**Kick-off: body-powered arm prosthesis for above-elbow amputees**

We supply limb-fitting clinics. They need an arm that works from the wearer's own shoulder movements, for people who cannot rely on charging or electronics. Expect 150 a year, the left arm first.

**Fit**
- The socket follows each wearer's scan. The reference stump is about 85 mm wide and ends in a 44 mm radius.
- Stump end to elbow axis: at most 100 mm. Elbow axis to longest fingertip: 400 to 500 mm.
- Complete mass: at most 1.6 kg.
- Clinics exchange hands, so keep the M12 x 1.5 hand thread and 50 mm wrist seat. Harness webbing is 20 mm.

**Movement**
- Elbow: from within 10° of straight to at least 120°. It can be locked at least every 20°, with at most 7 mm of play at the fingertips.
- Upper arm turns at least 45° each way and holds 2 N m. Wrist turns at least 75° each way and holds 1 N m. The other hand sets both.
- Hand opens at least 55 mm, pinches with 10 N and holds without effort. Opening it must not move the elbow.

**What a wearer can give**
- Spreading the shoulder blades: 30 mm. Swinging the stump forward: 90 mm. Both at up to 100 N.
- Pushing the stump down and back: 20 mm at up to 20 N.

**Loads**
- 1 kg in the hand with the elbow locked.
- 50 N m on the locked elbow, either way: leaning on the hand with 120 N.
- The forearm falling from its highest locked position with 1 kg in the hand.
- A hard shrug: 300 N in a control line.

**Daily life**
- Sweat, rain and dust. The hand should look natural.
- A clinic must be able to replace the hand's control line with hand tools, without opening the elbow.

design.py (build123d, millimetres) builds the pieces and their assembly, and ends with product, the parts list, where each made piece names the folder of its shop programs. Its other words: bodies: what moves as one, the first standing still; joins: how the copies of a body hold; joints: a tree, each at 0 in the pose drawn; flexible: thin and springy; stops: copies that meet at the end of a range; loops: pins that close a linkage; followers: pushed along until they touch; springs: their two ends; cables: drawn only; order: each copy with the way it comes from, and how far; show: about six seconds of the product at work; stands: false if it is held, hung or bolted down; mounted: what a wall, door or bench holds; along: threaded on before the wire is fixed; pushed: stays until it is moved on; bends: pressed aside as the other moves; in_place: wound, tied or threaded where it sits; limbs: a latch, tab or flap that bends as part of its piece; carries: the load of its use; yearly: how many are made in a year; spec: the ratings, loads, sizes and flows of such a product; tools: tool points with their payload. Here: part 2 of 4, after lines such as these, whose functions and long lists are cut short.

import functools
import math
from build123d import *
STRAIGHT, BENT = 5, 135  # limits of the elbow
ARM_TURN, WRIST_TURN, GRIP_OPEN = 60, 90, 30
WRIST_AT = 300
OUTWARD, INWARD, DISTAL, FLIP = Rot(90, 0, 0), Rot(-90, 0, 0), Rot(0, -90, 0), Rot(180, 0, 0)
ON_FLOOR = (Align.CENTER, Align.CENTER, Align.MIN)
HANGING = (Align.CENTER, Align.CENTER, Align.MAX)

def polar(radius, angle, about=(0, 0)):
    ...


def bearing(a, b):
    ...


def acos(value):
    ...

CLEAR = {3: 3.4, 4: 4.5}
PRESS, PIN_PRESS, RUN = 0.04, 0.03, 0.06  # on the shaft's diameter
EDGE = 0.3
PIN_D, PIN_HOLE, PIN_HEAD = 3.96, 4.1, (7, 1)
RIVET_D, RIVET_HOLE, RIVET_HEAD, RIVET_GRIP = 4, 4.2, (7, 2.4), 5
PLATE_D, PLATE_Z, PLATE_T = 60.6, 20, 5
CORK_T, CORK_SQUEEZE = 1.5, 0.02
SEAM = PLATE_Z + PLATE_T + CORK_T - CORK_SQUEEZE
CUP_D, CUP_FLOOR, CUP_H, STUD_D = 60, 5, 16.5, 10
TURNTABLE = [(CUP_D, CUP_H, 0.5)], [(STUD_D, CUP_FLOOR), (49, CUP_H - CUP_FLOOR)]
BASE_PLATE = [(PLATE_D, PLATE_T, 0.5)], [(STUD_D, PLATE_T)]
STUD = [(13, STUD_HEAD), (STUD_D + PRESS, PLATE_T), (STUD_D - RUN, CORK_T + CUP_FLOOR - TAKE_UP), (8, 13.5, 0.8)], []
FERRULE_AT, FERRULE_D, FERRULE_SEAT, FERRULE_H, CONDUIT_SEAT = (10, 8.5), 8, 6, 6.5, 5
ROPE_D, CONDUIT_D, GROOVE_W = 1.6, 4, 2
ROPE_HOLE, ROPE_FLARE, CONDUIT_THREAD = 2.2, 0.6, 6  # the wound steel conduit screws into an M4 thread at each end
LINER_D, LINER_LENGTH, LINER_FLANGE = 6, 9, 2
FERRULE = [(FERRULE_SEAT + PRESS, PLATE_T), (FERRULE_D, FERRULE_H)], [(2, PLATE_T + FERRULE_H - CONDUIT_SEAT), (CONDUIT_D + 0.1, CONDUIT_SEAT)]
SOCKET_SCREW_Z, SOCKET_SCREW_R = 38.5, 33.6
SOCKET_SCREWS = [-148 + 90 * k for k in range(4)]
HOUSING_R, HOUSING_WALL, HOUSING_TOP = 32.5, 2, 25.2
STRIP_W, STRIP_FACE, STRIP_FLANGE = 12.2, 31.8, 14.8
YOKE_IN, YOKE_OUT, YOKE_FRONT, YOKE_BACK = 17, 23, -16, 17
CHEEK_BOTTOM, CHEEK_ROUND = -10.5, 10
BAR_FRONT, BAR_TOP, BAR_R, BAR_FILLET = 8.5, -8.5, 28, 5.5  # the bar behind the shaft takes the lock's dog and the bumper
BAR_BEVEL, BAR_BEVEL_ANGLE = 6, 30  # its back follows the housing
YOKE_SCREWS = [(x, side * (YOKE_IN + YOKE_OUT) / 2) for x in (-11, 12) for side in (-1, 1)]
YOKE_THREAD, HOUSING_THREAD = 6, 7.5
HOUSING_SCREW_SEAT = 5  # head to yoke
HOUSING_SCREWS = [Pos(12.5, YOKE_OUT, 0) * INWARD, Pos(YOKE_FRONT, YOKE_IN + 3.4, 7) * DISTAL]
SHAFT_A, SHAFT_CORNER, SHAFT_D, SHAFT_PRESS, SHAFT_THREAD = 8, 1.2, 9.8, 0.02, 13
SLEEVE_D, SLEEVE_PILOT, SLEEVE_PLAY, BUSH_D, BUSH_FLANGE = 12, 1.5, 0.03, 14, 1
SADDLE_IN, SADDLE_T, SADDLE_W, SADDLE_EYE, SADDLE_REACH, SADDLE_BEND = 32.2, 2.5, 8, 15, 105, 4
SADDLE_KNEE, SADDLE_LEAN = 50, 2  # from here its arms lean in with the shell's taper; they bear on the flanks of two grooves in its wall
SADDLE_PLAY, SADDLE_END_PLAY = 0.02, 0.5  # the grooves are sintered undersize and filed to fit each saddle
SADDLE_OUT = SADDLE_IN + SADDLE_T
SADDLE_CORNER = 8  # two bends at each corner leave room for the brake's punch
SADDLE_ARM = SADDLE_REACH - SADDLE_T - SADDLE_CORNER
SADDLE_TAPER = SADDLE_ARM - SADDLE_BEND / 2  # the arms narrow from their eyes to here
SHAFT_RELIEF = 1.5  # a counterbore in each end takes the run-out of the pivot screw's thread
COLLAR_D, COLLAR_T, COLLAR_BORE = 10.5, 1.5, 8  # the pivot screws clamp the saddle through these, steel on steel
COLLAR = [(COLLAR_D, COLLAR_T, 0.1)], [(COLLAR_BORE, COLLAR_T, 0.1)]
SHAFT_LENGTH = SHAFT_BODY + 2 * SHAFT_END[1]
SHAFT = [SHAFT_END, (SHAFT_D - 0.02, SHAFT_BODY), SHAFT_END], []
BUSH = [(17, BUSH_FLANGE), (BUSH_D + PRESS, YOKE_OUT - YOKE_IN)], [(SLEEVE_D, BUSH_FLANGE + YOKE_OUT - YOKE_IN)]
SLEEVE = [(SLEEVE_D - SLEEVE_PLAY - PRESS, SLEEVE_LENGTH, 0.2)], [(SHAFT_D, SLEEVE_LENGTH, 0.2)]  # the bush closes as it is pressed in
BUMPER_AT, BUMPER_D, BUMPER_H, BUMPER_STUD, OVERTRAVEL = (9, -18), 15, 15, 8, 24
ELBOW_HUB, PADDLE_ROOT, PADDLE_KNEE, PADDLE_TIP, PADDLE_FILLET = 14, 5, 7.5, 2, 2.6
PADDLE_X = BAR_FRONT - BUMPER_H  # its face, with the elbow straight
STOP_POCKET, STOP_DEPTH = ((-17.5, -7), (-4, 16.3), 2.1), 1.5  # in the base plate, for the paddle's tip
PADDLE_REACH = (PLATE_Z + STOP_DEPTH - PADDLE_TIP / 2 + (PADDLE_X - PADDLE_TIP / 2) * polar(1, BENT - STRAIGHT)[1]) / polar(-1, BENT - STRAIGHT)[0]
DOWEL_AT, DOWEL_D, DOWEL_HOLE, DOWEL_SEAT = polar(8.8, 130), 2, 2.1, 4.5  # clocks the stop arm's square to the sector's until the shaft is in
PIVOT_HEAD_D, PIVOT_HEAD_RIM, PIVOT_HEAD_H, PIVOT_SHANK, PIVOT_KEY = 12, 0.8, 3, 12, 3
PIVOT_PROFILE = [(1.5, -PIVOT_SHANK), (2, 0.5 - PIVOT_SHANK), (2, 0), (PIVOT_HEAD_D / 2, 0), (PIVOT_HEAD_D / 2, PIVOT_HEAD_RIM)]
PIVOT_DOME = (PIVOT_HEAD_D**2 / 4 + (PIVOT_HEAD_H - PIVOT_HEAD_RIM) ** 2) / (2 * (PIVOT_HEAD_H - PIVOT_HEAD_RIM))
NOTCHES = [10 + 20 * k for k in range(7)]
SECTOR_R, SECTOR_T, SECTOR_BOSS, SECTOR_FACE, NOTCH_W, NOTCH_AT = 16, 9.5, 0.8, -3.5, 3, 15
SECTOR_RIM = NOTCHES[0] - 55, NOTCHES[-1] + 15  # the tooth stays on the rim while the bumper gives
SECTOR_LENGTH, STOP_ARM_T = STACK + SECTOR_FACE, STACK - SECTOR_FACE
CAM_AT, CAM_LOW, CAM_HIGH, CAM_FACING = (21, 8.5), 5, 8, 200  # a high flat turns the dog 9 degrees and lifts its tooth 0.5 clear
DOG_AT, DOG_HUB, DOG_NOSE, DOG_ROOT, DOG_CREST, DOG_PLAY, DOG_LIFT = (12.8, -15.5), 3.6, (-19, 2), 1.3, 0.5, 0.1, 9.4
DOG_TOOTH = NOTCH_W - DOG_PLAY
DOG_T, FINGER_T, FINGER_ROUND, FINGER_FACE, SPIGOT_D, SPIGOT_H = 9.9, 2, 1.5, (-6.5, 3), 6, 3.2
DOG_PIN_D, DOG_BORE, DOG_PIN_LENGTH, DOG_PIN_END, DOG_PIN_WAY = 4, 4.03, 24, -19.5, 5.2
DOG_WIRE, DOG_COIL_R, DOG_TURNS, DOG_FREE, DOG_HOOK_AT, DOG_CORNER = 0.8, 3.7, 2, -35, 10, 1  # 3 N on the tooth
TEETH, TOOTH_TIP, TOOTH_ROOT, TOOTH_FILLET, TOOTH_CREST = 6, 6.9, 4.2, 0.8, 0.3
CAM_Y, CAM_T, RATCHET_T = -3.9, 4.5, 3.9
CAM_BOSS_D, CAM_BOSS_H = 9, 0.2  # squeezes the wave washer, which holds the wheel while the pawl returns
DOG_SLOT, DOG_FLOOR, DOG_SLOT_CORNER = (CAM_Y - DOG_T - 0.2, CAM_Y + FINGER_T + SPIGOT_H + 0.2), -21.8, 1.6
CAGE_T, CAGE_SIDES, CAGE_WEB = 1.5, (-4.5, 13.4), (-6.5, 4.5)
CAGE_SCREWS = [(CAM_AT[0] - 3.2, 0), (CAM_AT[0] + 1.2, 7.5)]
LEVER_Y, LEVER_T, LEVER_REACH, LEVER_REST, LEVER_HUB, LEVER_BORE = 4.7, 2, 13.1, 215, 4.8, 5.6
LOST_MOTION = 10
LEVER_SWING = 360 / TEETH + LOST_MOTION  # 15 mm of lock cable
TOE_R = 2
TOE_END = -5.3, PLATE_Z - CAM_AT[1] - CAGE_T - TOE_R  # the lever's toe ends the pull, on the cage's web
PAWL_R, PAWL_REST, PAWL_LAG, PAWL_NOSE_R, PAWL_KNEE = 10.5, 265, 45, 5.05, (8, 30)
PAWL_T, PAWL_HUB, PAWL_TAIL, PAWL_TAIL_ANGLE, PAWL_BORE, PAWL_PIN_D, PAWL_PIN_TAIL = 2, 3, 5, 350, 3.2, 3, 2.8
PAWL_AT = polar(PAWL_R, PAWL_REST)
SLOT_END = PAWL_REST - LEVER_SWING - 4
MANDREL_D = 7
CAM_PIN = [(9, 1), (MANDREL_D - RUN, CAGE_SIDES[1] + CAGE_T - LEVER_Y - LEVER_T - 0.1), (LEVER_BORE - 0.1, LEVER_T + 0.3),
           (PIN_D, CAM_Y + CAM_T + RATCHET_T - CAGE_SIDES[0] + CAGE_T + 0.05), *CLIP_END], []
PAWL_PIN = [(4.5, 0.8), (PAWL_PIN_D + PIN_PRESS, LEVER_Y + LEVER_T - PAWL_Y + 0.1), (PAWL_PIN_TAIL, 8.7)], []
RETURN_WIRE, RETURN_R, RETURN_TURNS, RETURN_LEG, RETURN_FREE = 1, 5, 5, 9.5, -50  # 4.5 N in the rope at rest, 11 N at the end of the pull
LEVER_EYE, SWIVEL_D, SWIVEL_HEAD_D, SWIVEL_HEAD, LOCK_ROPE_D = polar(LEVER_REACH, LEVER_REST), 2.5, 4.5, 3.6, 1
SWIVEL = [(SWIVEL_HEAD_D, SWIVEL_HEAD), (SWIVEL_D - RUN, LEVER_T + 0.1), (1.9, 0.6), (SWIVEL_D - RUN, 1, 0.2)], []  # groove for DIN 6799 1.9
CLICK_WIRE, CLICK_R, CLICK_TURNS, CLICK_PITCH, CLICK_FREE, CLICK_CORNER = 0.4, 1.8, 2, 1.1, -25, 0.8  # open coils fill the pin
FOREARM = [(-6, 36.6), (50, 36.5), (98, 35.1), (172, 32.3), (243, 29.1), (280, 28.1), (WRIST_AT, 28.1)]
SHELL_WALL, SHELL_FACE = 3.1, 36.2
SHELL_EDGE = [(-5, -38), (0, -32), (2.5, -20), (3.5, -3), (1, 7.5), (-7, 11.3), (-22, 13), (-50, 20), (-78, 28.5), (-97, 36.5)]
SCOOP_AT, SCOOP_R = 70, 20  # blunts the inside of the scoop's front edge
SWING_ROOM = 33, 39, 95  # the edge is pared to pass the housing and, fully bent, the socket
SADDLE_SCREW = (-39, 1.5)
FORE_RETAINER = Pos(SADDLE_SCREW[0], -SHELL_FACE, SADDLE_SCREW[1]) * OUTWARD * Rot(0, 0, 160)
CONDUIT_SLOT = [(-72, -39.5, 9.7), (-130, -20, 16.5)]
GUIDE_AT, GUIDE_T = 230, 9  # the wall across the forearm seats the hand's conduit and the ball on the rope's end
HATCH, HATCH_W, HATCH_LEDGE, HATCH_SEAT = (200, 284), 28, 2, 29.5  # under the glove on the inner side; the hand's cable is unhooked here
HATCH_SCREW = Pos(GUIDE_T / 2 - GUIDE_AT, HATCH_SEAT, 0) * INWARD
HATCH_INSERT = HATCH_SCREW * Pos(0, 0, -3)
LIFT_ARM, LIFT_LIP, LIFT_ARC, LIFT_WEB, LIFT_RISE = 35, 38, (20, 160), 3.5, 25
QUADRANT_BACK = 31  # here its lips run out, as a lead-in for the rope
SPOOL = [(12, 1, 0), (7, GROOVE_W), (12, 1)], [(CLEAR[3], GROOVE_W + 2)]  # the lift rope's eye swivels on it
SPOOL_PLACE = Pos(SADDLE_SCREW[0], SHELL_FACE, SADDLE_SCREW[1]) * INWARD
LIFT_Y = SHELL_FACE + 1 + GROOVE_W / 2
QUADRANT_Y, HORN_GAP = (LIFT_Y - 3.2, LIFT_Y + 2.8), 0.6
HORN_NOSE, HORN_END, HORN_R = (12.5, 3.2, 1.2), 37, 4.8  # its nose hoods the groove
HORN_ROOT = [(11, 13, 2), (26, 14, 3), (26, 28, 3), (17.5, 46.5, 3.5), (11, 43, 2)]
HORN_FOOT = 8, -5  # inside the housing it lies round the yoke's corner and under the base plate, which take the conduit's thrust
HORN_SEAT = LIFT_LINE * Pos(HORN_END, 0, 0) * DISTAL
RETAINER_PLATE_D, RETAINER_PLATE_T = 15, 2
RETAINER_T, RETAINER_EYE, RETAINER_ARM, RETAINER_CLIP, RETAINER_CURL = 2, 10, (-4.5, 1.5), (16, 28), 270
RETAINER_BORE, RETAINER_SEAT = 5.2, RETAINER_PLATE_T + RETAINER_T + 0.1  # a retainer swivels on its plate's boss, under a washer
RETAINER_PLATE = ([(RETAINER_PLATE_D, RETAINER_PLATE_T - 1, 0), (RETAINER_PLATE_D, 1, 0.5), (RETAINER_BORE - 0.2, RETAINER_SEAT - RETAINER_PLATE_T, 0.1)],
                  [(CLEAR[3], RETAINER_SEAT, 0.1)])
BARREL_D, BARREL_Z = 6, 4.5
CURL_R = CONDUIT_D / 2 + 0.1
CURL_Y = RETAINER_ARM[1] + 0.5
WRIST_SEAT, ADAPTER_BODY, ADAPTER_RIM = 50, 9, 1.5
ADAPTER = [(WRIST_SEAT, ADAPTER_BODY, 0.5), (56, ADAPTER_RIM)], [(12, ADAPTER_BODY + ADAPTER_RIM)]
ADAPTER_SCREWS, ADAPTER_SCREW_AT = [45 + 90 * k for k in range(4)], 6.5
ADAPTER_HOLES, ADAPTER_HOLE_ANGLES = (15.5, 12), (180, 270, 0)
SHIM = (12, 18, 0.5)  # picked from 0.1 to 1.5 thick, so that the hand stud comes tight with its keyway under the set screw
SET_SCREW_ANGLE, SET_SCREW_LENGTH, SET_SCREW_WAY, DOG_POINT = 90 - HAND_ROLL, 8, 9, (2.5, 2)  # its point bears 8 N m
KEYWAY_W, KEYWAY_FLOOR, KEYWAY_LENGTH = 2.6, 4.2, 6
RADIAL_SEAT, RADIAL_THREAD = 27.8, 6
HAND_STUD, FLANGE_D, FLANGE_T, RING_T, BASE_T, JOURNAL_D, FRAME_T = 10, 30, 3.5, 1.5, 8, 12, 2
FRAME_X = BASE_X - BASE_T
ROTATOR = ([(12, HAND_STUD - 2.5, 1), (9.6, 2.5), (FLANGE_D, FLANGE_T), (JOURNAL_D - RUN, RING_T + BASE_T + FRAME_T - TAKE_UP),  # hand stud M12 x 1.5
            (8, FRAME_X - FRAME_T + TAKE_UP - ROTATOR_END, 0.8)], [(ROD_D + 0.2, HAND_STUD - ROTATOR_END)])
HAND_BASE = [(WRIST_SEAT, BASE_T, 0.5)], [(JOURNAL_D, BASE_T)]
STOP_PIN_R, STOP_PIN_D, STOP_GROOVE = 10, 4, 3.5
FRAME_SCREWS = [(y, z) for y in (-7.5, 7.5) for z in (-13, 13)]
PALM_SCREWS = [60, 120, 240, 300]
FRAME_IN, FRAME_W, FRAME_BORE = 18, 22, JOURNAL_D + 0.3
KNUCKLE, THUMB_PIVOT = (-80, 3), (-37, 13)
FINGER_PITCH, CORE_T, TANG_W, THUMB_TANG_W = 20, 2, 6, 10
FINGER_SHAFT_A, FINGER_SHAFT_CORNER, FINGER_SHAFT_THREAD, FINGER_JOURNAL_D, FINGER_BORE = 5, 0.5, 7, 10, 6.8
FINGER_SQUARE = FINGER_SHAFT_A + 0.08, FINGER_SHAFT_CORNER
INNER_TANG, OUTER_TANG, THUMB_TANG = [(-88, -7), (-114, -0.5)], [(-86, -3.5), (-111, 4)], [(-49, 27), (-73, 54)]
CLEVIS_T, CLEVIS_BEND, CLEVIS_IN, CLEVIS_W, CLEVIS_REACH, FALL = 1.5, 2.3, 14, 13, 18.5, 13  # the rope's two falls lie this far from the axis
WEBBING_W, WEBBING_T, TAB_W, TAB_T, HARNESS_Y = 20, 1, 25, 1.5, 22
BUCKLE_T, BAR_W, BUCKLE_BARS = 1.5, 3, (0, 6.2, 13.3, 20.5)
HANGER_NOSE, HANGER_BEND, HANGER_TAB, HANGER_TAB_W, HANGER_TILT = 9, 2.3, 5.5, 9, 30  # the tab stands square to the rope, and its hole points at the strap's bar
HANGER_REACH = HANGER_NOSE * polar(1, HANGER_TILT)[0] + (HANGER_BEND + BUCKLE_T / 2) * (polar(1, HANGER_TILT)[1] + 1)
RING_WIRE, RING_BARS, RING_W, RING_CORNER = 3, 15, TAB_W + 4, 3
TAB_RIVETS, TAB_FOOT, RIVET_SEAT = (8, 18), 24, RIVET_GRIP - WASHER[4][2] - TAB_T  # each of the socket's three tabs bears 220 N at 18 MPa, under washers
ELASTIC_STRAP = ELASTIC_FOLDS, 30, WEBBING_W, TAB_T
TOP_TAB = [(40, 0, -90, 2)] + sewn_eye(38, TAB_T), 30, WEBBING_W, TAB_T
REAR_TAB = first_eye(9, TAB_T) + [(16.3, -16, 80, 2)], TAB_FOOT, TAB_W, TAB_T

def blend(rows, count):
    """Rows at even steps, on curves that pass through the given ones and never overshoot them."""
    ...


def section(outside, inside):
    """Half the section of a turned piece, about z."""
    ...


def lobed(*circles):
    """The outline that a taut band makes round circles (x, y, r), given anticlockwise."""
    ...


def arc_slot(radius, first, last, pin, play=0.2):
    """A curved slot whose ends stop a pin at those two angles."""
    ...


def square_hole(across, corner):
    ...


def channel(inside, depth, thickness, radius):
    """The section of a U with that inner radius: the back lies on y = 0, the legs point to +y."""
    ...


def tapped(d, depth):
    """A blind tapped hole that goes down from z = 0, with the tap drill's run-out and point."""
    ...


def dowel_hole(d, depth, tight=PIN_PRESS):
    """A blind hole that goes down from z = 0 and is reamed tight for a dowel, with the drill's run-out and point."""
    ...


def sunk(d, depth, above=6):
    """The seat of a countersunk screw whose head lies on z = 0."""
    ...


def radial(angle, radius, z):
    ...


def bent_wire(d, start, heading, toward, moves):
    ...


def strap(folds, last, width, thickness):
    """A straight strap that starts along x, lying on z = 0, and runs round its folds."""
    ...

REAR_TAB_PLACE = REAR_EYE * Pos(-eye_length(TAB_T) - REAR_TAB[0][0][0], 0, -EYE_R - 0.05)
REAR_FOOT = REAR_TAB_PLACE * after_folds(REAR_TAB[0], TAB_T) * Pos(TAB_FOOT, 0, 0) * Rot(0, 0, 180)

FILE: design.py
def riveted_tab(sizes, foot):
    with BuildPart() as tab:
        add(strap(*sizes))
        with Locations(*[foot * Pos(x, 0, TAB_T / 2) for x in TAB_RIVETS]):
            Cylinder(RIVET_HOLE / 2, TAB_T + 0.2, mode=Mode.SUBTRACT)
    return tab.part


def make_elastic_strap():
    """Holds the socket's front up, and gives when the wearer works the lock."""
    return riveted_tab(ELASTIC_STRAP, Location())


def make_rear_tab():
    return riveted_tab(REAR_TAB, REAR_TAB_PLACE.inverse() * REAR_FOOT)


def make_top_tab():
    return riveted_tab(TOP_TAB, Location())


def guide_ring_wire():
    """Its ends meet in the rear tab's eye."""
    half, side, corner = RING_W / 2 - RING_CORNER, RING_BARS - 2 * RING_CORNER, ("BEND", 90, RING_CORNER)
    moves = [("FEED", half - 0.2), corner, ("FEED", side), corner, ("FEED", 2 * half), corner, ("FEED", side), corner, ("FEED", half - 0.2)]
    return RING_WIRE, (0, 0.2, 0), (0, 1, 0), (0, 0, -1), moves


def make_guide_ring():
    """Keeps the buckle strap, which slides through it, low on the shoulder blade."""
    with BuildPart() as ring:
        add(bent_wire(*guide_ring_wire()))
    return ring.part


def make_buckle():
    """Four-bar buckle: the first bar hangs in a sewn eye. The strap turns round the second, and the loaded strand pinches the tail on the third as both dive under the fourth."""
    with BuildPart() as buckle:
        with BuildSketch():
            with Locations((BUCKLE_BARS[-1] / 2, 0)):
                RectangleRounded(BUCKLE_BARS[-1] + BAR_W, WEBBING_W + 1 + 2 * BAR_W, 2)
            for a, b in zip(BUCKLE_BARS, BUCKLE_BARS[1:]):
                with Locations(((a + b) / 2, 0)):
                    RectangleRounded(b - a - BAR_W, WEBBING_W + 1, 0.5, mode=Mode.SUBTRACT)
        extrude(amount=BUCKLE_T)
    return buckle.part


def hanger_plate():
    """Up to where the bend starts."""
    half = WEBBING_W / 2 + 0.5
    with BuildSketch() as plate:
        add(lobed((0.5, half, 2), (0.5, -half, 2), (4.5, -half, 2), (HANGER_NOSE, -HANGER_TAB_W / 2, 0), (HANGER_NOSE, HANGER_TAB_W / 2, 0), (4.5, half, 2)))
        with Locations((BAR_W, 0)):
            RectangleRounded(BAR_W, 2 * half, 0.5, mode=Mode.SUBTRACT)
    return plate.sketch


HANGER_HOLE = Pos(0, 0, BUCKLE_T / 2) * Rot(0, -HANGER_TILT, 0) * Pos(HANGER_REACH + BUCKLE_T / 2, 0, 0) * Rot(0, 90, 0)


def make_hanger():
    """Hardened: a shrug of 300 N puts 500 MPa on its bend."""
    with BuildPart() as hanger:
        extrude(hanger_plate(), BUCKLE_T, dir=(0, 0, 1))
        add(Pos(HANGER_NOSE - 1, 0, 0) * strap([(1, 0, 90 + HANGER_TILT, HANGER_BEND)], HANGER_TAB, HANGER_TAB_W, BUCKLE_T))
        with Locations(HANGER_HOLE):
            Hole(ROPE_HOLE / 2, BUCKLE_T + 0.5)
    return hanger.part


def make_retainer_plate():
    with BuildPart() as plate:
        revolve(section(*RETAINER_PLATE), Axis.Z)
    return plate.part


def retainer_outline():
    with BuildSketch() as outline:
        Circle(RETAINER_EYE / 2)
        with Locations((0, RETAINER_ARM[0])):
            Rectangle(RETAINER_CLIP[1], RETAINER_ARM[1] - RETAINER_ARM[0], align=Align.MIN)
        with Locations((RETAINER_CLIP[0], 0)):
            Rectangle(RETAINER_CLIP[1] - RETAINER_CLIP[0], CURL_Y, align=Align.MIN)
        Circle(RETAINER_BORE / 2, mode=Mode.SUBTRACT)
    return outline.sketch


def make_retainer():
    """Swivels on the forearm; the conduit slides through its curl."""
    with BuildPart() as retainer:
        extrude(retainer_outline(), RETAINER_T)
        with BuildSketch(Plane.XZ.offset(-CURL_Y)):
            with Locations((RETAINER_CLIP[0], 0)):
                Rectangle(RETAINER_CLIP[1] - RETAINER_CLIP[0], RETAINER_T, align=Align.MIN)
        revolve(axis=Axis((0, CURL_Y, RETAINER_T + CURL_R), (1, 0, 0)), revolution_arc=RETAINER_CURL)
    return retainer.part


BARREL_ENDS = Pos(RETAINER_CLIP[0], 0, BARREL_Z) * DISTAL, Pos(RETAINER_CLIP[1], 0, BARREL_Z) * Rot(0, 90, 0)


def anchor_outline():
    return lobed((0, 0, RETAINER_EYE / 2), (RETAINER_CLIP[1], -BARREL_D / 2, 0), (RETAINER_CLIP[1], BARREL_D / 2, 0))


def make_anchor_retainer():
    """Swivels on the socket; a conduit screws into its barrel, which takes the thrust."""
    with BuildPart() as anchor:
        extrude(anchor_outline(), RETAINER_T, dir=(0, 0, 1))
        with BuildSketch(Plane.YZ.offset(RETAINER_CLIP[0])):
            Rectangle(BARREL_D, BARREL_Z, align=(Align.CENTER, Align.MIN))
            with Locations((0, BARREL_Z)):
                Circle(BARREL_D / 2)
        extrude(amount=RETAINER_CLIP[1] - RETAINER_CLIP[0])
        Hole(RETAINER_BORE / 2)
        with Locations(BARREL_ENDS[0]):
            add(tapped(4, CONDUIT_THREAD), mode=Mode.SUBTRACT)
        with Locations(BARREL_ENDS[1]):
            CounterSinkHole(ROPE_HOLE / 2, ROPE_HOLE / 2 + ROPE_FLARE, RETAINER_CLIP[1] - RETAINER_CLIP[0], 90)
    return anchor.part


def make_lift_spool():
    with BuildPart() as spool:
        revolve(section(*SPOOL), Axis.Z)
    return spool.part


# ---------------------------------------------------------------- upper-arm rotation
def turntable_slot():
    middle = bearing((0, 0), FERRULE_AT)
    return arc_slot(math.hypot(*FERRULE_AT), middle - ARM_TURN, middle + ARM_TURN, FERRULE_D)


TURNTABLE_SCREWS = [radial(a, CUP_D / 2, SOCKET_SCREW_Z - SEAM) for a in SOCKET_SCREWS]


def make_turntable():
    with BuildPart() as cup:
        revolve(section(*TURNTABLE), Axis.Z)
        extrude(turntable_slot(), CUP_FLOOR, mode=Mode.SUBTRACT)
        with Locations(*TURNTABLE_SCREWS):
            Cylinder(2, 14, mode=Mode.SUBTRACT)
    return cup.part


def make_friction_disc():
    with BuildPart() as disc:
        with BuildSketch():
            Circle(CUP_D / 2)
            Circle(STUD_D / 2 + 0.25, mode=Mode.SUBTRACT)
            with Locations(FERRULE_AT):
                Circle(FERRULE_D / 2 + 0.1, mode=Mode.SUBTRACT)
        extrude(amount=CORK_T)
    return disc.part


def stop_pocket():
    (x0, x1), (y0, y1), corner = STOP_POCKET
    with BuildSketch() as pocket:
        with Locations((x0, y0)):
            RectangleRounded(x1 - x0, y1 - y0, corner, align=Align.MIN)
    return pocket.sketch


def make_base_plate():
    with BuildPart() as plate:
        revolve(section(*BASE_PLATE), Axis.Z)
        extrude(stop_pocket(), STOP_DEPTH, mode=Mode.SUBTRACT)
        with Locations(*[(x, y, PLATE_T) for x, y in YOKE_SCREWS]):
            add(sunk(3, PLATE_T), mode=Mode.SUBTRACT)
        with Locations(*CAGE_SCREWS):
            Hole(1.5)
        with Locations(FERRULE_AT):
            Hole(FERRULE_SEAT / 2)
    return plate.part


def make_turntable_stud():
    with BuildPart() as stud:
        revolve(section(*STUD), Axis.Z)
    return stud.part


def make_ferrule():
    """Seats the lock cable's conduit, keys the cork disc, and ends the arm's turn in the turntable's slot."""
    with BuildPart() as ferrule:
        revolve(section(*FERRULE), Axis.Z)
    return ferrule.part


# ---------------------------------------------------------------- elbow
def yoke_outline():
    """Seen from the back: y across, z up."""
    with BuildSketch() as outline:
        Circle(BAR_R)
        Rectangle(2 * YOKE_OUT, BAR_R, align=(Align.CENTER, Align.MIN))
        with Locations((0, PLATE_Z)):
            Rectangle(2 * YOKE_OUT, 60, align=(Align.CENTER, Align.MAX), mode=Mode.INTERSECT)
        with Locations((0, BAR_TOP)):
            RectangleRounded(2 * YOKE_IN, 60, BAR_FILLET, align=(Align.CENTER, Align.MIN), mode=Mode.SUBTRACT)
    return outline.sketch


def dog_slot():
    """Seen as the yoke's outline is."""
    with BuildSketch() as slot:
        with Locations((DOG_SLOT[0], DOG_FLOOR)):
            RectangleRounded(DOG_SLOT[1] - DOG_SLOT[0], 18, DOG_SLOT_CORNER, align=Align.MIN)
    return slot.sketch


DOG_PIN_PLACE = Pos(DOG_AT[0], DOG_PIN_END, DOG_AT[1]) * OUTWARD
BUMPER_SEAT = Pos(BAR_FRONT, *BUMPER_AT) * DISTAL


def make_yoke():
    with BuildPart() as yoke:
        extrude(Plane.YZ.offset(YOKE_FRONT) * yoke_outline(), YOKE_BACK - YOKE_FRONT, dir=(1, 0, 0))
        with BuildSketch(Plane.XZ) as side:
            Polygon((YOKE_FRONT, CHEEK_BOTTOM), (BAR_FRONT, CHEEK_BOTTOM), (BAR_FRONT, -BAR_R - 1), (YOKE_BACK, -BAR_R - 1), (YOKE_BACK, PLATE_Z), (YOKE_FRONT, PLATE_Z), align=None)
            fillet(side.vertices().group_by(Axis.X)[0].sort_by(Axis.Y)[0], CHEEK_ROUND)
        extrude(amount=YOKE_OUT, both=True, mode=Mode.INTERSECT)
        with Locations((BAR_FRONT, 0, 0)):
            Box(40, 2 * YOKE_IN, 60, align=(Align.MAX, Align.CENTER, Align.CENTER), mode=Mode.SUBTRACT)
        with BuildSketch():
            back = BAR_R - BAR_BEVEL * math.tan(math.radians(BAR_BEVEL_ANGLE))
            Polygon((YOKE_BACK - 2 * BAR_BEVEL, back - 2 * BAR_R), (YOKE_BACK, back - 2 * BAR_R), (YOKE_BACK, -back), align=None)
        revolve(axis=Axis.X, revolution_arc=180, mode=Mode.SUBTRACT)
        extrude(Plane.YZ * dog_slot(), YOKE_BACK, dir=(1, 0, 0), mode=Mode.SUBTRACT)
        with Locations(OUTWARD):
            Hole(BUSH_D / 2)
        with Locations(DOG_PIN_PLACE):
            Cylinder(DOG_PIN_WAY / 2, 6, align=ON_FLOOR, mode=Mode.SUBTRACT)
            add(dowel_hole(DOG_PIN_D, DOG_PIN_LENGTH + 0.5), mode=Mode.SUBTRACT)
        with Locations(*[Pos(0, side * YOKE_IN, 0) * turn for side, turn in ((-1, OUTWARD), (1, INWARD))]):
            Cone(BUSH_D / 2 + EDGE, BUSH_D / 2 - EDGE, 2 * EDGE, align=ON_FLOOR, mode=Mode.SUBTRACT)
        with Locations(BUMPER_SEAT):
            Hole(2, YOKE_BACK - BAR_FRONT + 1)
        with Locations(*[(x, y, PLATE_Z) for x, y in YOKE_SCREWS]):
            add(tapped(3, YOKE_THREAD), mode=Mode.SUBTRACT)
        with Locations(*HOUSING_SCREWS):
            add(tapped(3, HOUSING_THREAD), mode=Mode.SUBTRACT)
    return yoke.part


def make_bush():
    with BuildPart() as bush:
        revolve(section(*BUSH), Axis.Z)
    return bush.part


def make_sleeve():
    with BuildPart() as sleeve:
        revolve(section(*SLEEVE), Axis.Z)
    return sleeve.part


def make_pivot_collar():
    with BuildPart() as collar:
        revolve(section(*COLLAR), Axis.Z)
    return collar.part


def make_elbow_shaft():
    with BuildPart() as shaft:
        revolve(Pos(0, 0, -SHAFT_LENGTH / 2) * section(*SHAFT), Axis.Z)
        Box(SHAFT_A + SHAFT_PRESS, SHAFT_A + SHAFT_PRESS, SHAFT_LENGTH, mode=Mode.INTERSECT)
        with Locations(Pos(0, 0, SHAFT_LENGTH / 2), FLIP * Pos(0, 0, SHAFT_LENGTH / 2)):
            add(tapped(4, SHAFT_THREAD), mode=Mode.SUBTRACT)
            Cylinder(CLEAR[4] / 2, SHAFT_RELIEF, align=HANGING, mode=Mode.SUBTRACT)
    return shaft.part


def stop_arm_outline():
    knee, tip = ((PADDLE_X - t / 2, -reach, t / 2) for t, reach in ((PADDLE_ROOT, PADDLE_KNEE), (PADDLE_TIP, PADDLE_REACH)))
    hang = Rot(0, 0, STRAIGHT - 90)
    with BuildSketch() as outline:
        with Locations(hang):
            add(lobed((0, 0, ELBOW_HUB / 2), knee))
            add(lobed(knee, tip))
        fillet(outline.vertices().sort_by_distance((hang * Pos(PADDLE_X, -PADDLE_KNEE - PADDLE_ROOT / 2)).position)[0], PADDLE_FILLET)
    return outline.sketch


def make_stop_arm():
    """Its paddle meets the bumper when the elbow is straight, and the base plate when it is fully bent."""
    with BuildPart() as arm:
        extrude(stop_arm_outline() - square_hole(SHAFT_A, SHAFT_CORNER), STOP_ARM_T, dir=(0, 0, 1))
        Cylinder(SLEEVE_D / 2, SLEEVE_PILOT, align=ON_FLOOR, mode=Mode.SUBTRACT)
        with Locations((*DOWEL_AT, STOP_ARM_T)):
            Hole(DOWEL_HOLE / 2, DOWEL_SEAT + 0.5)
    return arm.part


def horn():
    """Stands on the housing's inner side, clear of the turning socket, and reaches over the quadrant."""
    inner, outer = QUADRANT_Y
    line = Plane.XZ.offset(-inner) * Rot(0, 0, LIFT_RISE) * Pos(0, LIFT_ARM)
    with BuildPart() as head:
        extrude(line * lobed(HORN_NOSE, (HORN_END, -LINER_D / 2, 0), (HORN_END, LINER_D / 2, 0)), outer - inner, dir=(0, 1, 0))
        with Locations(HORN_SEAT):
            Cylinder(HORN_R, LINER_LENGTH + 1, align=ON_FLOOR)
        extrude(Plane.XZ.offset(-inner - 1) * lobed(*HORN_ROOT), inner - 13, dir=(0, -1, 0))
        with Locations(Pos(0, inner - HORN_GAP, 0) * INWARD):
            Cylinder(LIFT_LIP + HORN_GAP, 10, align=ON_FLOOR, mode=Mode.SUBTRACT)
        with Locations((0, 0, HOUSING_TOP)):
            Cone(HOUSING_R + 1.5, HOUSING_R + 3.5, 30, align=ON_FLOOR, mode=Mode.SUBTRACT)
        with Locations(HORN_SEAT):
            Cylinder(HORN_R, 12, align=HANGING, mode=Mode.SUBTRACT)
            Cylinder(LINER_D / 2 + 0.1, LINER_LENGTH + 0.3, align=ON_FLOOR, mode=Mode.SUBTRACT)
            Cylinder(ROPE_D, HORN_END, align=ON_FLOOR, mode=Mode.SUBTRACT)
    return head.part


def make_elbow_housing():
    with BuildPart() as housing:
        Sphere(HOUSING_R, arc_size2=0, align=None, rotation=(0, 0, 45))
        Cylinder(HOUSING_R, HOUSING_TOP, align=ON_FLOOR, rotation=(0, 0, 45))
        add(horn())
        with BuildPart(mode=Mode.SUBTRACT):
            Sphere(HOUSING_R - HOUSING_WALL, arc_size2=0, align=None, rotation=(0, 0, 45))
            Cylinder(HOUSING_R - HOUSING_WALL, HOUSING_TOP, align=ON_FLOOR, rotation=(0, 0, 45))
            with Locations(*HOUSING_SCREWS):
                Cylinder(4.25, 20, align=ON_FLOOR, mode=Mode.SUBTRACT)
            with BuildSketch(Plane.XY.offset(PLATE_Z)):
                Polygon((HORN_FOOT[0], YOKE_OUT), (YOKE_BACK, YOKE_OUT), (YOKE_BACK, YOKE_IN), (HOUSING_R, YOKE_IN), (HORN_FOOT[0], 2 * YOKE_OUT), align=None)
            extrude(amount=HORN_FOOT[1] - PLATE_Z, mode=Mode.SUBTRACT)
        with BuildSketch(Plane.XZ):
            with Locations((0, HOUSING_TOP)):
                SlotCenterToCenter(2 * HOUSING_TOP, STRIP_W + 0.4, rotation=90)
        extrude(amount=SHELL_FACE, both=True, mode=Mode.SUBTRACT)
        with Locations(*[place * Pos(0, 0, HOUSING_SCREW_SEAT) for place in HOUSING_SCREWS]):
            add(sunk(3, HOUSING_SCREW_SEAT + 1, above=12), mode=Mode.SUBTRACT)
    return housing.part


def make_housing_strip():
    """Closes the slot by which the housing passes the shaft; its flange lies behind the slot's edges."""
    with BuildPart() as strip:
        with BuildSketch():
            Circle(STRIP_FLANGE / 2)
            Rectangle(STRIP_FLANGE, PLATE_Z - 0.2, align=(Align.CENTER, Align.MIN))
        extrude(amount=HOUSING_R - 3 - YOKE_OUT)
        with Locations((0, 4, 0)):
            Box(STRIP_W, HOUSING_TOP - 4, STRIP_FACE - YOKE_OUT, align=(Align.CENTER, Align.MIN, Align.MIN))
        with Locations((0, PLATE_Z - 0.2, 0)):
            Box(STRIP_FLANGE, 10, PLATE_D / 2 + 0.1 - YOKE_OUT, align=(Align.CENTER, Align.MIN, Align.MIN), mode=Mode.SUBTRACT)
        Hole(SLEEVE_D / 2 + 0.15)
    return strip.part


def make_pivot_screw():
    with BuildPart() as screw:
        with BuildSketch(Plane.XZ):
            with BuildLine():
                Polyline((0, PIVOT_HEAD_H), (0, -PIVOT_SHANK), *PIVOT_PROFILE)
                RadiusArc((0, PIVOT_HEAD_H), PIVOT_PROFILE[-1], PIVOT_DOME)
            make_face()
        revolve(axis=Axis.Z)
        with BuildSketch(Plane.XY.offset(PIVOT_HEAD_RIM)):
            RegularPolygon(PIVOT_KEY / 2, 6, major_radius=False)
        extrude(amount=PIVOT_HEAD_H, mode=Mode.SUBTRACT)
    return screw.part


# ---------------------------------------------------------------- elbow lock
def sector_outline():
    first, last = (180 + bend for bend in SECTOR_RIM)
    with BuildSketch() as fan:
        add(lobed((0, 0, ELBOW_HUB / 2 + 1), *[(*polar(SECTOR_R + over, angle), 0) for over, angle in ((1, first), (9, first + 50), (9, (first + last) / 2), (9, last - 50), (1, last))]))
        Circle(SECTOR_R, mode=Mode.INTERSECT)
        fillet([fan.vertices().sort_by_distance((*polar(SECTOR_R, angle), 0))[0] for angle in (first, last)], 1)
    return fan.sketch


def make_sector():
    with BuildPart() as sector:
        Cylinder(ELBOW_HUB / 2, SECTOR_LENGTH, align=ON_FLOOR)
        extrude(Pos(0, 0, SECTOR_BOSS) * sector_outline(), SECTOR_T, dir=(0, 0, 1))
        with BuildSketch():
            add(square_hole(SHAFT_A, SHAFT_CORNER))
            with Locations(DOWEL_AT):
                Circle(DOWEL_HOLE / 2)
            for bend in NOTCHES:
                SlotCenterPoint(polar(SECTOR_R, 180 + bend), polar(NOTCH_AT, 180 + bend), NOTCH_W)
        extrude(amount=SECTOR_LENGTH, mode=Mode.SUBTRACT)
        with Locations((0, 0, SECTOR_LENGTH)):
            Hole(SLEEVE_D / 2, SLEEVE_PILOT)
    return sector.part


def dog_arm():
    """About the elbow's axis: the arm passes under the sector, and its tooth stands in the lowest notch."""
    low, radius = DOG_NOSE
    tip, relief = DOG_CREST - NOTCH_AT, SECTOR_R + DOG_ROOT
    with BuildSketch() as arm:
        add(lobed((*DOG_AT, DOG_HUB), (-DOG_TOOTH / 2, -SECTOR_R, 0), (radius - DOG_TOOTH / 2, low, radius)))
        Circle(relief, mode=Mode.SUBTRACT)
        with Locations(DOG_AT):
            Circle(DOG_HUB)
        with Locations((0, tip)):
            RectangleRounded(DOG_TOOTH, tip - low, DOG_CREST, align=(Align.CENTER, Align.MAX))
        fillet([arm.vertices().sort_by_distance((*at, 0))[0] for at in ((DOG_TOOTH / 2, -relief), (DOG_AT[0] - DOG_HUB, DOG_AT[1]))], DOG_ROOT)
    return arm.sketch


def finger_ends():
    """The centres of the rounds at the ends of the flat face that lies on the cam."""
    middle = polar(CAM_LOW + FINGER_ROUND, CAM_FACING, CAM_AT)
    return [polar(along, CAM_FACING - 90, middle) for along in FINGER_FACE]


def dog_finger():
    """About the elbow's axis."""
    return lobed((*DOG_AT, DOG_HUB), *[(*end, FINGER_ROUND) for end in finger_ends()])


def make_dog():
    with BuildPart() as dog:
        extrude(dog_arm(), DOG_T, dir=(0, 0, 1))
        extrude(dog_finger(), FINGER_T, dir=(0, 0, -1))
        with Locations((*DOG_AT, -FINGER_T)):
            Cylinder(SPIGOT_D / 2, SPIGOT_H, align=HANGING)
            Hole(DOG_BORE / 2)
    return dog.part


def dog_spring_wire():
    """From the front edge of the slot's floor, anticlockwise round the spigot, to a hook in front of the dog's finger."""
    edge = BAR_FRONT - DOG_AT[0], DOG_FLOOR - DOG_AT[1]
    arrival = bearing((0, 0), edge) + acos((DOG_COIL_R + DOG_WIRE / 2) / math.hypot(*edge))
    top = finger_ends()[-1]
    front = bearing(DOG_AT, top) + acos((DOG_HUB - FINGER_ROUND) / math.dist(top, DOG_AT))
    hook = polar(DOG_HOOK_AT, front - 90, polar(DOG_HUB + DOG_WIRE / 2, front))
    leaving = bearing((0, 0), hook) - acos(DOG_COIL_R / math.hypot(*hook))
    coil, pitch = 360 * DOG_TURNS + (leaving - arrival) % 360, DOG_WIRE + 0.05
    moves = [("FEED", 7), ("BEND", coil, DOG_COIL_R, -pitch, DOG_FREE), ("FEED", math.sqrt(math.hypot(*hook) ** 2 - DOG_COIL_R**2) - DOG_CORNER),
             ("TURN", 90), ("BEND", 90, DOG_CORNER), ("FEED", coil / 360 * pitch + FINGER_T - DOG_CORNER)]
    return DOG_WIRE, (*polar(7, arrival - 90, polar(DOG_COIL_R, arrival)), 0), (*polar(1, arrival + 90), 0), (*polar(-1, arrival), 0), moves


def make_dog_spring():
    with BuildPart() as spring:
        add(bent_wire(*dog_spring_wire()))
    return spring.part


def cam_outline():
    """Three low flats let the dog into a notch; three high ones between them hold it out."""
    half = (2 * CAM_LOW - CAM_HIGH) / math.sqrt(3)
    with BuildSketch() as cam:
        Polygon(*[polar(side * half, a + 90, polar(CAM_HIGH, a)) for a in (CAM_FACING + 60 + 120 * k for k in range(3)) for side in (-1, 1)], align=None)
        fillet(cam.vertices(), 0.6)
    return cam.sketch


def ratchet_corners():
    first = PAWL_REST - PAWL_LAG - LOST_MOTION - math.degrees(math.asin(TOOTH_FILLET / PAWL_NOSE_R))
    return [polar(r, first + 360 / TEETH * k) for k in range(TEETH) for r in (TOOTH_TIP, TOOTH_ROOT)]


def ratchet_outline():
    with BuildSketch() as ratchet:
        Polygon(*ratchet_corners(), align=None)
        fillet([v for v in ratchet.vertices() if math.hypot(v.X, v.Y) < TOOTH_ROOT + 0.1], TOOTH_FILLET)
        fillet([v for v in ratchet.vertices() if math.hypot(v.X, v.Y) > TOOTH_TIP - 0.1], TOOTH_CREST)
    return ratchet.sketch


def make_index_wheel():
    with BuildPart() as wheel:
        extrude(cam_outline(), CAM_T, dir=(0, 0, 1))
        Cylinder(CAM_BOSS_D / 2, CAM_T + CAM_BOSS_H, align=ON_FLOOR)
        extrude(ratchet_outline(), RATCHET_T, dir=(0, 0, -1))
        Hole(PIN_HOLE / 2)
    return wheel.part


def cage_sides():
    """Outlines of the two legs about the cam pin, up to where their bends start, without holes."""
    top = [(x, PLATE_Z - CAM_AT[1] - 2 * CAGE_T, 0) for x in CAGE_WEB[::-1]]
    rim = [(*polar(PAWL_R, angle), 3.7) for angle in (SLOT_END, (SLOT_END + PAWL_REST) / 2, PAWL_REST)]
    return lobed(*top, (0, 0, 4.5)), lobed(*top, *rim, (0, 0, 5.2))

def cage_slot():
    return arc_slot(PAWL_R, SLOT_END, PAWL_REST, PAWL_PIN_TAIL, 0.5)


def make_cage():
    outer, inner = cage_sides()
    with BuildPart() as cage:
        web = Plane((CAGE_WEB[0], sum(CAGE_SIDES) / 2, PLATE_Z - CAM_AT[1]), x_dir=(0, -1, 0), z_dir=(1, 0, 0))
        extrude(web * channel(CAGE_SIDES[1] - CAGE_SIDES[0], 2 * CAGE_T + 0.01, CAGE_T, CAGE_T), CAGE_WEB[1] - CAGE_WEB[0], dir=(1, 0, 0))
        extrude(Plane.XZ.offset(-CAGE_SIDES[0]) * outer, CAGE_T, dir=(0, -1, 0))
        extrude(Plane.XZ.offset(-CAGE_SIDES[1]) * (inner - cage_slot()), CAGE_T, dir=(0, 1, 0))
        with Locations(OUTWARD):
            Hole(PIN_HOLE / 2)
        with Locations(INWARD):
            Cylinder(MANDREL_D / 2, 20, align=ON_FLOOR, mode=Mode.SUBTRACT)
        with Locations(*[(x - CAM_AT[0], y, PLATE_Z - CAM_AT[1]) for x, y in CAGE_SCREWS]):
            Hole(CLEAR[3] / 2, CAGE_T)
    return cage.part


def make_lock_lever():
    toe = polar(math.hypot(*TOE_END), bearing((0, 0), TOE_END) + LEVER_SWING)
    with BuildPart() as lever:
        extrude(lobed((0, 0, LEVER_HUB), (*toe, TOE_R), (*LEVER_EYE, SWIVEL_HEAD_D / 2), (*PAWL_AT, PAWL_HUB)), LEVER_T, dir=(0, 0, 1))
        Hole(LEVER_BORE / 2)
        with Locations(PAWL_AT):
            Hole(PAWL_PIN_D / 2)
        with Locations(LEVER_EYE):
            Hole(SWIVEL_D / 2)
    return lever.part


SWIVEL_HOLE = Pos(0, 0, SWIVEL_HEAD / 2) * INWARD


def make_rope_swivel():
    """Turns in the lever's eye, so that the lock rope, with a ball swaged on below it, stays straight."""
    with BuildPart() as swivel:
        revolve(section(*SWIVEL), Axis.Z)
        with Locations(SWIVEL_HOLE):
            Hole(LOCK_ROPE_D / 2 + 0.1)
    return swivel.part


def make_pawl():
    nose, knee = (polar(r, PAWL_REST - lag, polar(-PAWL_R, PAWL_REST)) for r, lag in ((PAWL_NOSE_R, PAWL_LAG), PAWL_KNEE))
    with BuildPart() as pawl:
        with BuildSketch():
            add(lobed((0, 0, PAWL_HUB), (*knee, 1.4)))
            add(lobed((*knee, 1.4), (*nose, TOOTH_FILLET - 0.05)))
            SlotCenterPoint(polar(PAWL_TAIL / 2, PAWL_TAIL_ANGLE), (0, 0), 2)
        extrude(amount=PAWL_T)
        Hole(PAWL_BORE / 2)
    return pawl.part


def make_cam_pin():
    with BuildPart() as pin:
        revolve(section(*CAM_PIN), Axis.Z)
    return pin.part


def make_pawl_pin():
    with BuildPart() as pin:
        revolve(section(*PAWL_PIN), Axis.Z)
    return pin.part


def lever_spring_wire():
    """From under the cage's web, clockwise round the cam pin, to the pawl pin."""
    rise = PLATE_Z - CAM_AT[1] - CAGE_T - RETURN_WIRE / 2 - 0.1
    reach = math.hypot(RETURN_R, RETURN_LEG)
    arrival = 90 + acos(rise / reach) - acos(RETURN_R / reach)
    leaving = PAWL_REST + acos((RETURN_R + (RETURN_WIRE + PAWL_PIN_TAIL) / 2) / PAWL_R)
    moves = [("FEED", RETURN_LEG), ("BEND", 360 * RETURN_TURNS + (arrival - leaving) % 360, RETURN_R, RETURN_WIRE + 0.03, RETURN_FREE), ("FEED", RETURN_LEG)]
    return RETURN_WIRE, (*polar(RETURN_LEG, arrival + 90, polar(RETURN_R, arrival)), 0), (*polar(1, arrival - 90), 0), (*polar(-1, arrival), 0), moves


def make_lever_spring():
    with BuildPart() as spring:
        add(bent_wire(*lever_spring_wire()))
    return spring.part


def pawl_spring_tips():
    """One hooks over the pawl's tail, the other over the lever's edge."""
    edge = PAWL_REST + 90 - math.degrees(math.asin((LEVER_HUB - PAWL_HUB) / PAWL_R))
    return (polar(1 + CLICK_WIRE / 2, PAWL_TAIL_ANGLE + 90, polar(PAWL_TAIL - 0.4, PAWL_TAIL_ANGLE)),
            polar(4, edge + 90, polar(PAWL_HUB + CLICK_WIRE / 2, edge)))


def pawl_spring_wire():
    first, last = pawl_spring_tips()
    arrival, leaving = bearing((0, 0), first) - acos(CLICK_R / math.hypot(*first)), bearing((0, 0), last) + acos(CLICK_R / math.hypot(*last))
    legs = [math.sqrt(math.hypot(*tip) ** 2 - CLICK_R**2) - CLICK_CORNER for tip in (first, last)]
    hook = LEVER_T + PAWL_T - CLICK_CORNER
    coil = 360 * CLICK_TURNS + (arrival - leaving) % 360
    moves = [("FEED", hook), ("BEND", 90, CLICK_CORNER), ("FEED", legs[0]), ("TURN", 90), ("BEND", coil, CLICK_R, CLICK_PITCH, CLICK_FREE),
             ("FEED", legs[1]), ("TURN", -90), ("BEND", 90, CLICK_CORNER), ("FEED", coil / 360 * CLICK_PITCH + LEVER_T - CLICK_CORNER)]
    return CLICK_WIRE, (*first, hook + CLICK_CORNER), (0, 0, -1), (*polar(1, arrival - 90), 0), moves


def make_pawl_spring():
    with BuildPart() as spring:
        add(bent_wire(*pawl_spring_wire()))
    return spring.part


# ---------------------------------------------------------------- forearm and wrist
def saddle_corners():
    """Half of the U's inside, from behind the eye to the bridge."""
    tip = SADDLE_IN - (SADDLE_ARM - SADDLE_KNEE) * math.tan(math.radians(SADDLE_LEAN))
    return [(SADDLE_EYE, SADDLE_IN), (-SADDLE_KNEE, SADDLE_IN), (-SADDLE_ARM, tip), (-SADDLE_ARM - SADDLE_CORNER, tip - SADDLE_CORNER)]


def saddle_inside():
    with BuildSketch() as inside:
        Polygon(*saddle_corners(), *[(x, -y) for x, y in saddle_corners()[::-1]], align=None)
        fillet([v for v in inside.vertices() if v.X < 0], SADDLE_BEND)
    return inside.sketch


def saddle_side(length=SADDLE_REACH + 1):
    """An arm of the saddle, and so much of the strip that follows it."""
    with BuildSketch() as side:
        add(lobed((0, 0, SADDLE_EYE / 2), (-SADDLE_TAPER, SADDLE_W / 2, 0), (-SADDLE_TAPER, -SADDLE_W / 2, 0)))
        Rectangle(length, SADDLE_W, align=(Align.MAX, Align.CENTER))
    return side.sketch


def saddle_grooves():
    with BuildPart() as grooves:
        with BuildSketch(Plane.XZ):
            flank = [(x, w / 2 + SADDLE_PLAY) for x, w in ((-SADDLE_REACH, SADDLE_W), (-SADDLE_TAPER, SADDLE_W), (0, SADDLE_EYE), (SADDLE_EYE, SADDLE_EYE))]
            Polygon(*[(x, -z) for x, z in flank], *flank[::-1], align=None)
        extrude(amount=SHELL_FACE, both=True)
        with BuildSketch(Pos(-SADDLE_END_PLAY, 0, 0)):
            offset(saddle_inside(), SADDLE_T + 0.02)
        extrude(amount=SADDLE_EYE, both=True, mode=Mode.INTERSECT)
    return grooves.part


def make_saddle():
    with BuildPart() as saddle:
        with BuildSketch():
            offset(saddle_inside(), SADDLE_T)
            add(saddle_inside(), mode=Mode.SUBTRACT)
        extrude(amount=SADDLE_EYE, both=True)
        extrude(Plane.XZ * saddle_side(), SHELL_FACE, both=True, mode=Mode.INTERSECT)
        extrude(Plane.XZ * square_hole(SHAFT_A, SHAFT_CORNER), SADDLE_OUT, both=True, mode=Mode.SUBTRACT)
        with Locations(Pos(SADDLE_SCREW[0], 0, SADDLE_SCREW[1]) * OUTWARD):
            Hole(CLEAR[3] / 2)
    return saddle.part


SHELL_END = WRIST_AT - SHIM[2] - ADAPTER_RIM
ADAPTER_PLACE = Pos(ADAPTER_BODY - SHELL_END, 0, 0) * DISTAL
ADAPTER_SCREW_Z = ADAPTER_BODY + ADAPTER_RIM - ADAPTER_SCREW_AT
WALL_SEAT, BALL_SEAT = (Pos(GUIDE_T - GUIDE_AT, side * FALL, 0) * DISTAL for side in (-1, 1))
SET_SCREW_MOUTH = radial(SET_SCREW_ANGLE, WRIST_SEAT / 2, ADAPTER_SCREW_Z)


@functools.cache
def forearm_room(wall=SHELL_WALL):
    """What lies inside a wall of that thickness."""
    with BuildPart() as room:
        with BuildSketch():
            Polygon((10, 0), (10, FOREARM[0][1] - wall), *[(-s, r - wall) for s, r in FOREARM], (-WRIST_AT, 0), align=None)
        revolve(axis=Axis.X)
    return room.part


@functools.cache
def forearm_tube():
    with BuildPart() as tube:
        with BuildSketch():
            with BuildLine():
                outer = Spline(*[(-s, r) for s, r in blend(FOREARM, 24)])
                Polyline(outer @ 0, *[(-s, r - SHELL_WALL) for s, r in FOREARM], outer @ 1)
            make_face()
        revolve(axis=Axis.X)
    return tube.part


def hatch_way(margin):
    with BuildPart() as prism:
        with BuildSketch(Plane.XZ.offset(-15)):
            with Locations((-sum(HATCH) / 2, 0)):
                RectangleRounded(HATCH[1] - HATCH[0] + 2 * margin, HATCH_W + 2 * margin, 8 + margin)
        extrude(amount=-25)
    return prism.part


def make_hatch_cover():
    with BuildPart() as cover:
        add(forearm_tube())
        add(hatch_way(-0.25), mode=Mode.INTERSECT)
        with Locations(HATCH_SCREW):
            add(sunk(3, 5), mode=Mode.SUBTRACT)
    return cover.part


def make_forearm_shell():
    sides = [(-SHELL_FACE, OUTWARD), (SHELL_FACE, INWARD)]
    with BuildPart() as shell:
        add(forearm_tube())
        split(bisect_by=Plane.YZ.offset(-SHELL_END))
        add((hatch_way(HATCH_LEDGE) & forearm_room(SHELL_WALL / 2)) - forearm_room(SHELL_WALL + 1.5))
        add(hatch_way(-HATCH_LEDGE), mode=Mode.SUBTRACT)
        with Locations(SPOOL_PLACE):
            Cylinder(SPOOL[0][0][0] / 2 + 0.2, SHELL_FACE - SADDLE_OUT + 1, align=HANGING)
        with Locations(FORE_RETAINER):
            Cylinder(RETAINER_PLATE_D / 2, SHELL_FACE - SADDLE_OUT + 1, align=HANGING)
            Cylinder(RETAINER_PLATE_D / 2 + 0.2, 3, align=ON_FLOOR, mode=Mode.SUBTRACT)
        with BuildSketch(Plane.YZ.offset(-GUIDE_AT)):
            Circle(FOREARM[4][1] - SHELL_WALL / 4)
            SlotCenterToCenter(2 * FALL, ROPE_D + 0.6, mode=Mode.SUBTRACT)
            SlotOverall(46, 14, rotation=90, mode=Mode.SUBTRACT)
            with GridLocations(28, 24, 2, 2):
                Circle(4, mode=Mode.SUBTRACT)
        extrude(amount=GUIDE_T)
        with Locations(WALL_SEAT):
            Cylinder(LINER_D / 2 + 0.1, GUIDE_T, align=ON_FLOOR, mode=Mode.SUBTRACT)
        with Locations(BALL_SEAT):
            Cylinder(CONDUIT_D / 2 + 0.25, CONDUIT_SEAT + 1, align=ON_FLOOR, mode=Mode.SUBTRACT)
            Cone(CONDUIT_D / 2 + 1.5, CONDUIT_D / 2, 1.5, align=ON_FLOOR, mode=Mode.SUBTRACT)
        add(hatch_way(0) - forearm_room(), mode=Mode.SUBTRACT)
        with Locations(HATCH_INSERT):
            Cylinder(2, 13, mode=Mode.SUBTRACT)
        with BuildSketch(Plane.XZ):
            with BuildLine():
                edge = Spline(*SHELL_EDGE)
                Polyline(edge @ 1, (SHELL_EDGE[-1][0], 50), (20, 50), (20, SHELL_EDGE[0][1]), edge @ 0)
            make_face()
        extrude(amount=50, both=True, mode=Mode.SUBTRACT)
        with Locations((-SCOOP_AT, 0)):
            Cylinder(SCOOP_R, 40, align=ON_FLOOR, mode=Mode.SUBTRACT)
        Box(HOUSING_R, 2 * SWING_ROOM[0], 40, align=ON_FLOOR, mode=Mode.SUBTRACT)
        with Locations(Rot(0, 90 - BENT, 0)):
            Cone(SWING_ROOM[0] - 0.1, *SWING_ROOM[1:], align=ON_FLOOR, mode=Mode.SUBTRACT)
        with Locations(Rot(0, 90 - STRAIGHT + OVERTRAVEL, 0)):
            Cylinder(SWING_ROOM[0], 40, align=ON_FLOOR, mode=Mode.SUBTRACT)
        add(saddle_grooves(), mode=Mode.SUBTRACT)
        inner, outer = QUADRANT_Y
        with BuildSketch(Plane.XY.rotated((0, -LIFT_ARC[0], 0))):
            floor, rim = LIFT_ARM - ROPE_D / 2, LIFT_ARM - 4
            groove = [(LIFT_LIP, 1.7), (floor, GROOVE_W / 2), (floor, -GROOVE_W / 2), (LIFT_LIP, -1.7)]
            Polygon((0, inner), (0, inner + LIFT_WEB), (rim - 2, inner + LIFT_WEB), (rim, outer), (LIFT_LIP, outer), *[(r, LIFT_Y + y) for r, y in groove], (LIFT_LIP, inner), align=None)
        revolve(axis=Axis((0, 0, 0), (0, -1, 0)), revolution_arc=LIFT_ARC[1] - LIFT_ARC[0])
        split(bisect_by=Plane.YZ.offset(QUADRANT_BACK), keep=Keep.BOTTOM)
        extrude(Plane.XZ.offset(-inner) * lobed((0, 0, 0), (*polar(rim - 2, LIFT_ARC[1] - 5), 0), (2 - rim, 0, 0)), LIFT_WEB, dir=(0, 1, 0))
        with Locations(Pos(0, inner, 0) * INWARD):
            Cylinder(PIVOT_HEAD_D / 2 + 3, outer - inner, align=ON_FLOOR)
        Box(PIVOT_HEAD_D, 2 * SHELL_FACE, COLLAR_BORE + 0.4, align=(Align.MIN, Align.CENTER, Align.CENTER), mode=Mode.SUBTRACT)  # passes the shaft's end
        with Locations(*[Pos(0, y, 0) * turn for y, turn in sides]):
            Cylinder(PIVOT_HEAD_D / 2 + 0.2, 6, align=ON_FLOOR, mode=Mode.SUBTRACT)
            Cylinder(COLLAR_D / 2 + 0.15, 10, mode=Mode.SUBTRACT)
        with Locations(*[Pos(SADDLE_SCREW[0], y, SADDLE_SCREW[1]) * turn for y, turn in sides]):
            Cylinder(SPOOL[0][0][0] / 2 + 0.2, 3, align=ON_FLOOR, mode=Mode.SUBTRACT)
            Cylinder(CLEAR[3] / 2, 10, mode=Mode.SUBTRACT)
        with Locations(ADAPTER_PLACE):
            Cylinder(WRIST_SEAT / 2 + 0.1, ADAPTER_BODY + 1, align=ON_FLOOR, mode=Mode.SUBTRACT)
            with Locations(*[radial(a, RADIAL_SEAT, ADAPTER_SCREW_Z) for a in ADAPTER_SCREWS]):
                add(sunk(3, 5), mode=Mode.SUBTRACT)
            with Locations(SET_SCREW_MOUTH):
                Cylinder(CLEAR[4] / 2 + 0.25, 10, mode=Mode.SUBTRACT)
        way = Vector(CONDUIT_SLOT[1]) - Vector(CONDUIT_SLOT[0])
        with Locations(Plane(CONDUIT_SLOT[0], z_dir=way)):
            Cylinder(CONDUIT_D / 2 + 0.7, way.length, align=ON_FLOOR, mode=Mode.SUBTRACT)
    return shell.part


def make_wrist_adapter():
    with BuildPart() as adapter:
        revolve(section(*ADAPTER), Axis.Z)
        with Locations(*[polar(ADAPTER_HOLES[0], a) for a in ADAPTER_HOLE_ANGLES]):
            Hole(ADAPTER_HOLES[1] / 2)
        with Locations(SET_SCREW_MOUTH):
            Cylinder(2, WRIST_SEAT / 2, align=HANGING, mode=Mode.SUBTRACT)
            Cylinder(CLEAR[4] / 2, SET_SCREW_WAY, align=HANGING, mode=Mode.SUBTRACT)
        with Locations(*[radial(a, WRIST_SEAT / 2, ADAPTER_SCREW_Z) for a in ADAPTER_SCREWS]):
            add(tapped(3, RADIAL_THREAD), mode=Mode.SUBTRACT)
    return adapter.part


def make_rotator():
    with BuildPart() as rotator:
        revolve(section(*ROTATOR), Axis.Z)
        with Locations((0, STOP_PIN_R)):
            Hole((STOP_PIN_D - PIN_PRESS) / 2)
        with BuildSketch(Plane.XZ.offset(-KEYWAY_FLOOR)):
            SlotOverall(2 * KEYWAY_LENGTH, KEYWAY_W, rotation=90)
        extrude(amount=-3, mode=Mode.SUBTRACT)
    return rotator.part


def make_friction_ring():
    with BuildPart() as ring:
        with BuildSketch():
            Circle(FLANGE_D / 2)
            Circle(JOURNAL_D / 2 + 0.25, mode=Mode.SUBTRACT)
            with Locations((0, STOP_PIN_R)):
                Circle(STOP_PIN_D / 2 + 0.1, mode=Mode.SUBTRACT)
        extrude(amount=RING_T)
    return ring.part


def wrist_groove():
    return arc_slot(STOP_PIN_R, 90 - WRIST_TURN, 90 + WRIST_TURN, STOP_PIN_D)


def make_hand_base():
    with BuildPart() as base:
        revolve(section(*HAND_BASE), Axis.Z)
        extrude(wrist_groove(), STOP_GROOVE, dir=(0, 0, 1), mode=Mode.SUBTRACT)
        with Locations(*[(z, y) for y, z in FRAME_SCREWS]):
            Hole(1.5)
        with Locations(*[radial(a, WRIST_SEAT / 2, BASE_T / 2) for a in PALM_SCREWS]):
            add(tapped(3, RADIAL_THREAD), mode=Mode.SUBTRACT)
    return base.part


# ---------------------------------------------------------------- hand
FRAME_WINDOW = (-57, 6), 6


def frame_side():
    """A cheek of the frame, from where its bend starts, without holes."""
    start = FRAME_X - 2 * FRAME_T
    return lobed((start, -FRAME_W / 2, 0), (start, FRAME_W / 2, 0), (*THUMB_PIVOT, 5.5), (*KNUCKLE, 8))


def make_hand_frame():
    with BuildPart() as frame:
        web = Plane((FRAME_X, 0, 0), x_dir=(0, 0, 1), z_dir=(0, -1, 0))
        extrude(web * channel(2 * FRAME_IN, 2 * FRAME_T + 0.01, FRAME_T, FRAME_T), FRAME_W / 2, both=True)
        for z in (FRAME_IN, -FRAME_IN - FRAME_T):
            extrude(Pos(0, 0, z) * frame_side(), FRAME_T, dir=(0, 0, 1))
        for at, radius in ((KNUCKLE, FINGER_JOURNAL_D / 2), (THUMB_PIVOT, PIN_HOLE / 2), FRAME_WINDOW):
            with Locations(at):
                Hole(radius)
        with Locations(Pos(FRAME_X, 0, 0) * DISTAL):
            Hole(FRAME_BORE / 2, FRAME_T)
            with Locations(*[(z, y) for y, z in FRAME_SCREWS]):
                Hole(CLEAR[3] / 2, FRAME_T)
    return frame.part


def tang(line, play=0, width=TANG_W):
    return lobed(*[(*end, width / 2 + play) for end in line])


def make_outer_finger_core():
    with BuildPart() as core:
        with BuildSketch() as outline:
            add(lobed((*KNUCKLE, 6), (*OUTER_TANG[0], TANG_W / 2)))
            add(tang(OUTER_TANG))
            fillet(outline.vertices().sort_by_distance((KNUCKLE[0] - 8, KNUCKLE[1] - 2, 0))[0], 1.5)
            with Locations(KNUCKLE):
                add(square_hole(*FINGER_SQUARE), mode=Mode.SUBTRACT)
        extrude(amount=CORE_T)
    return core.part
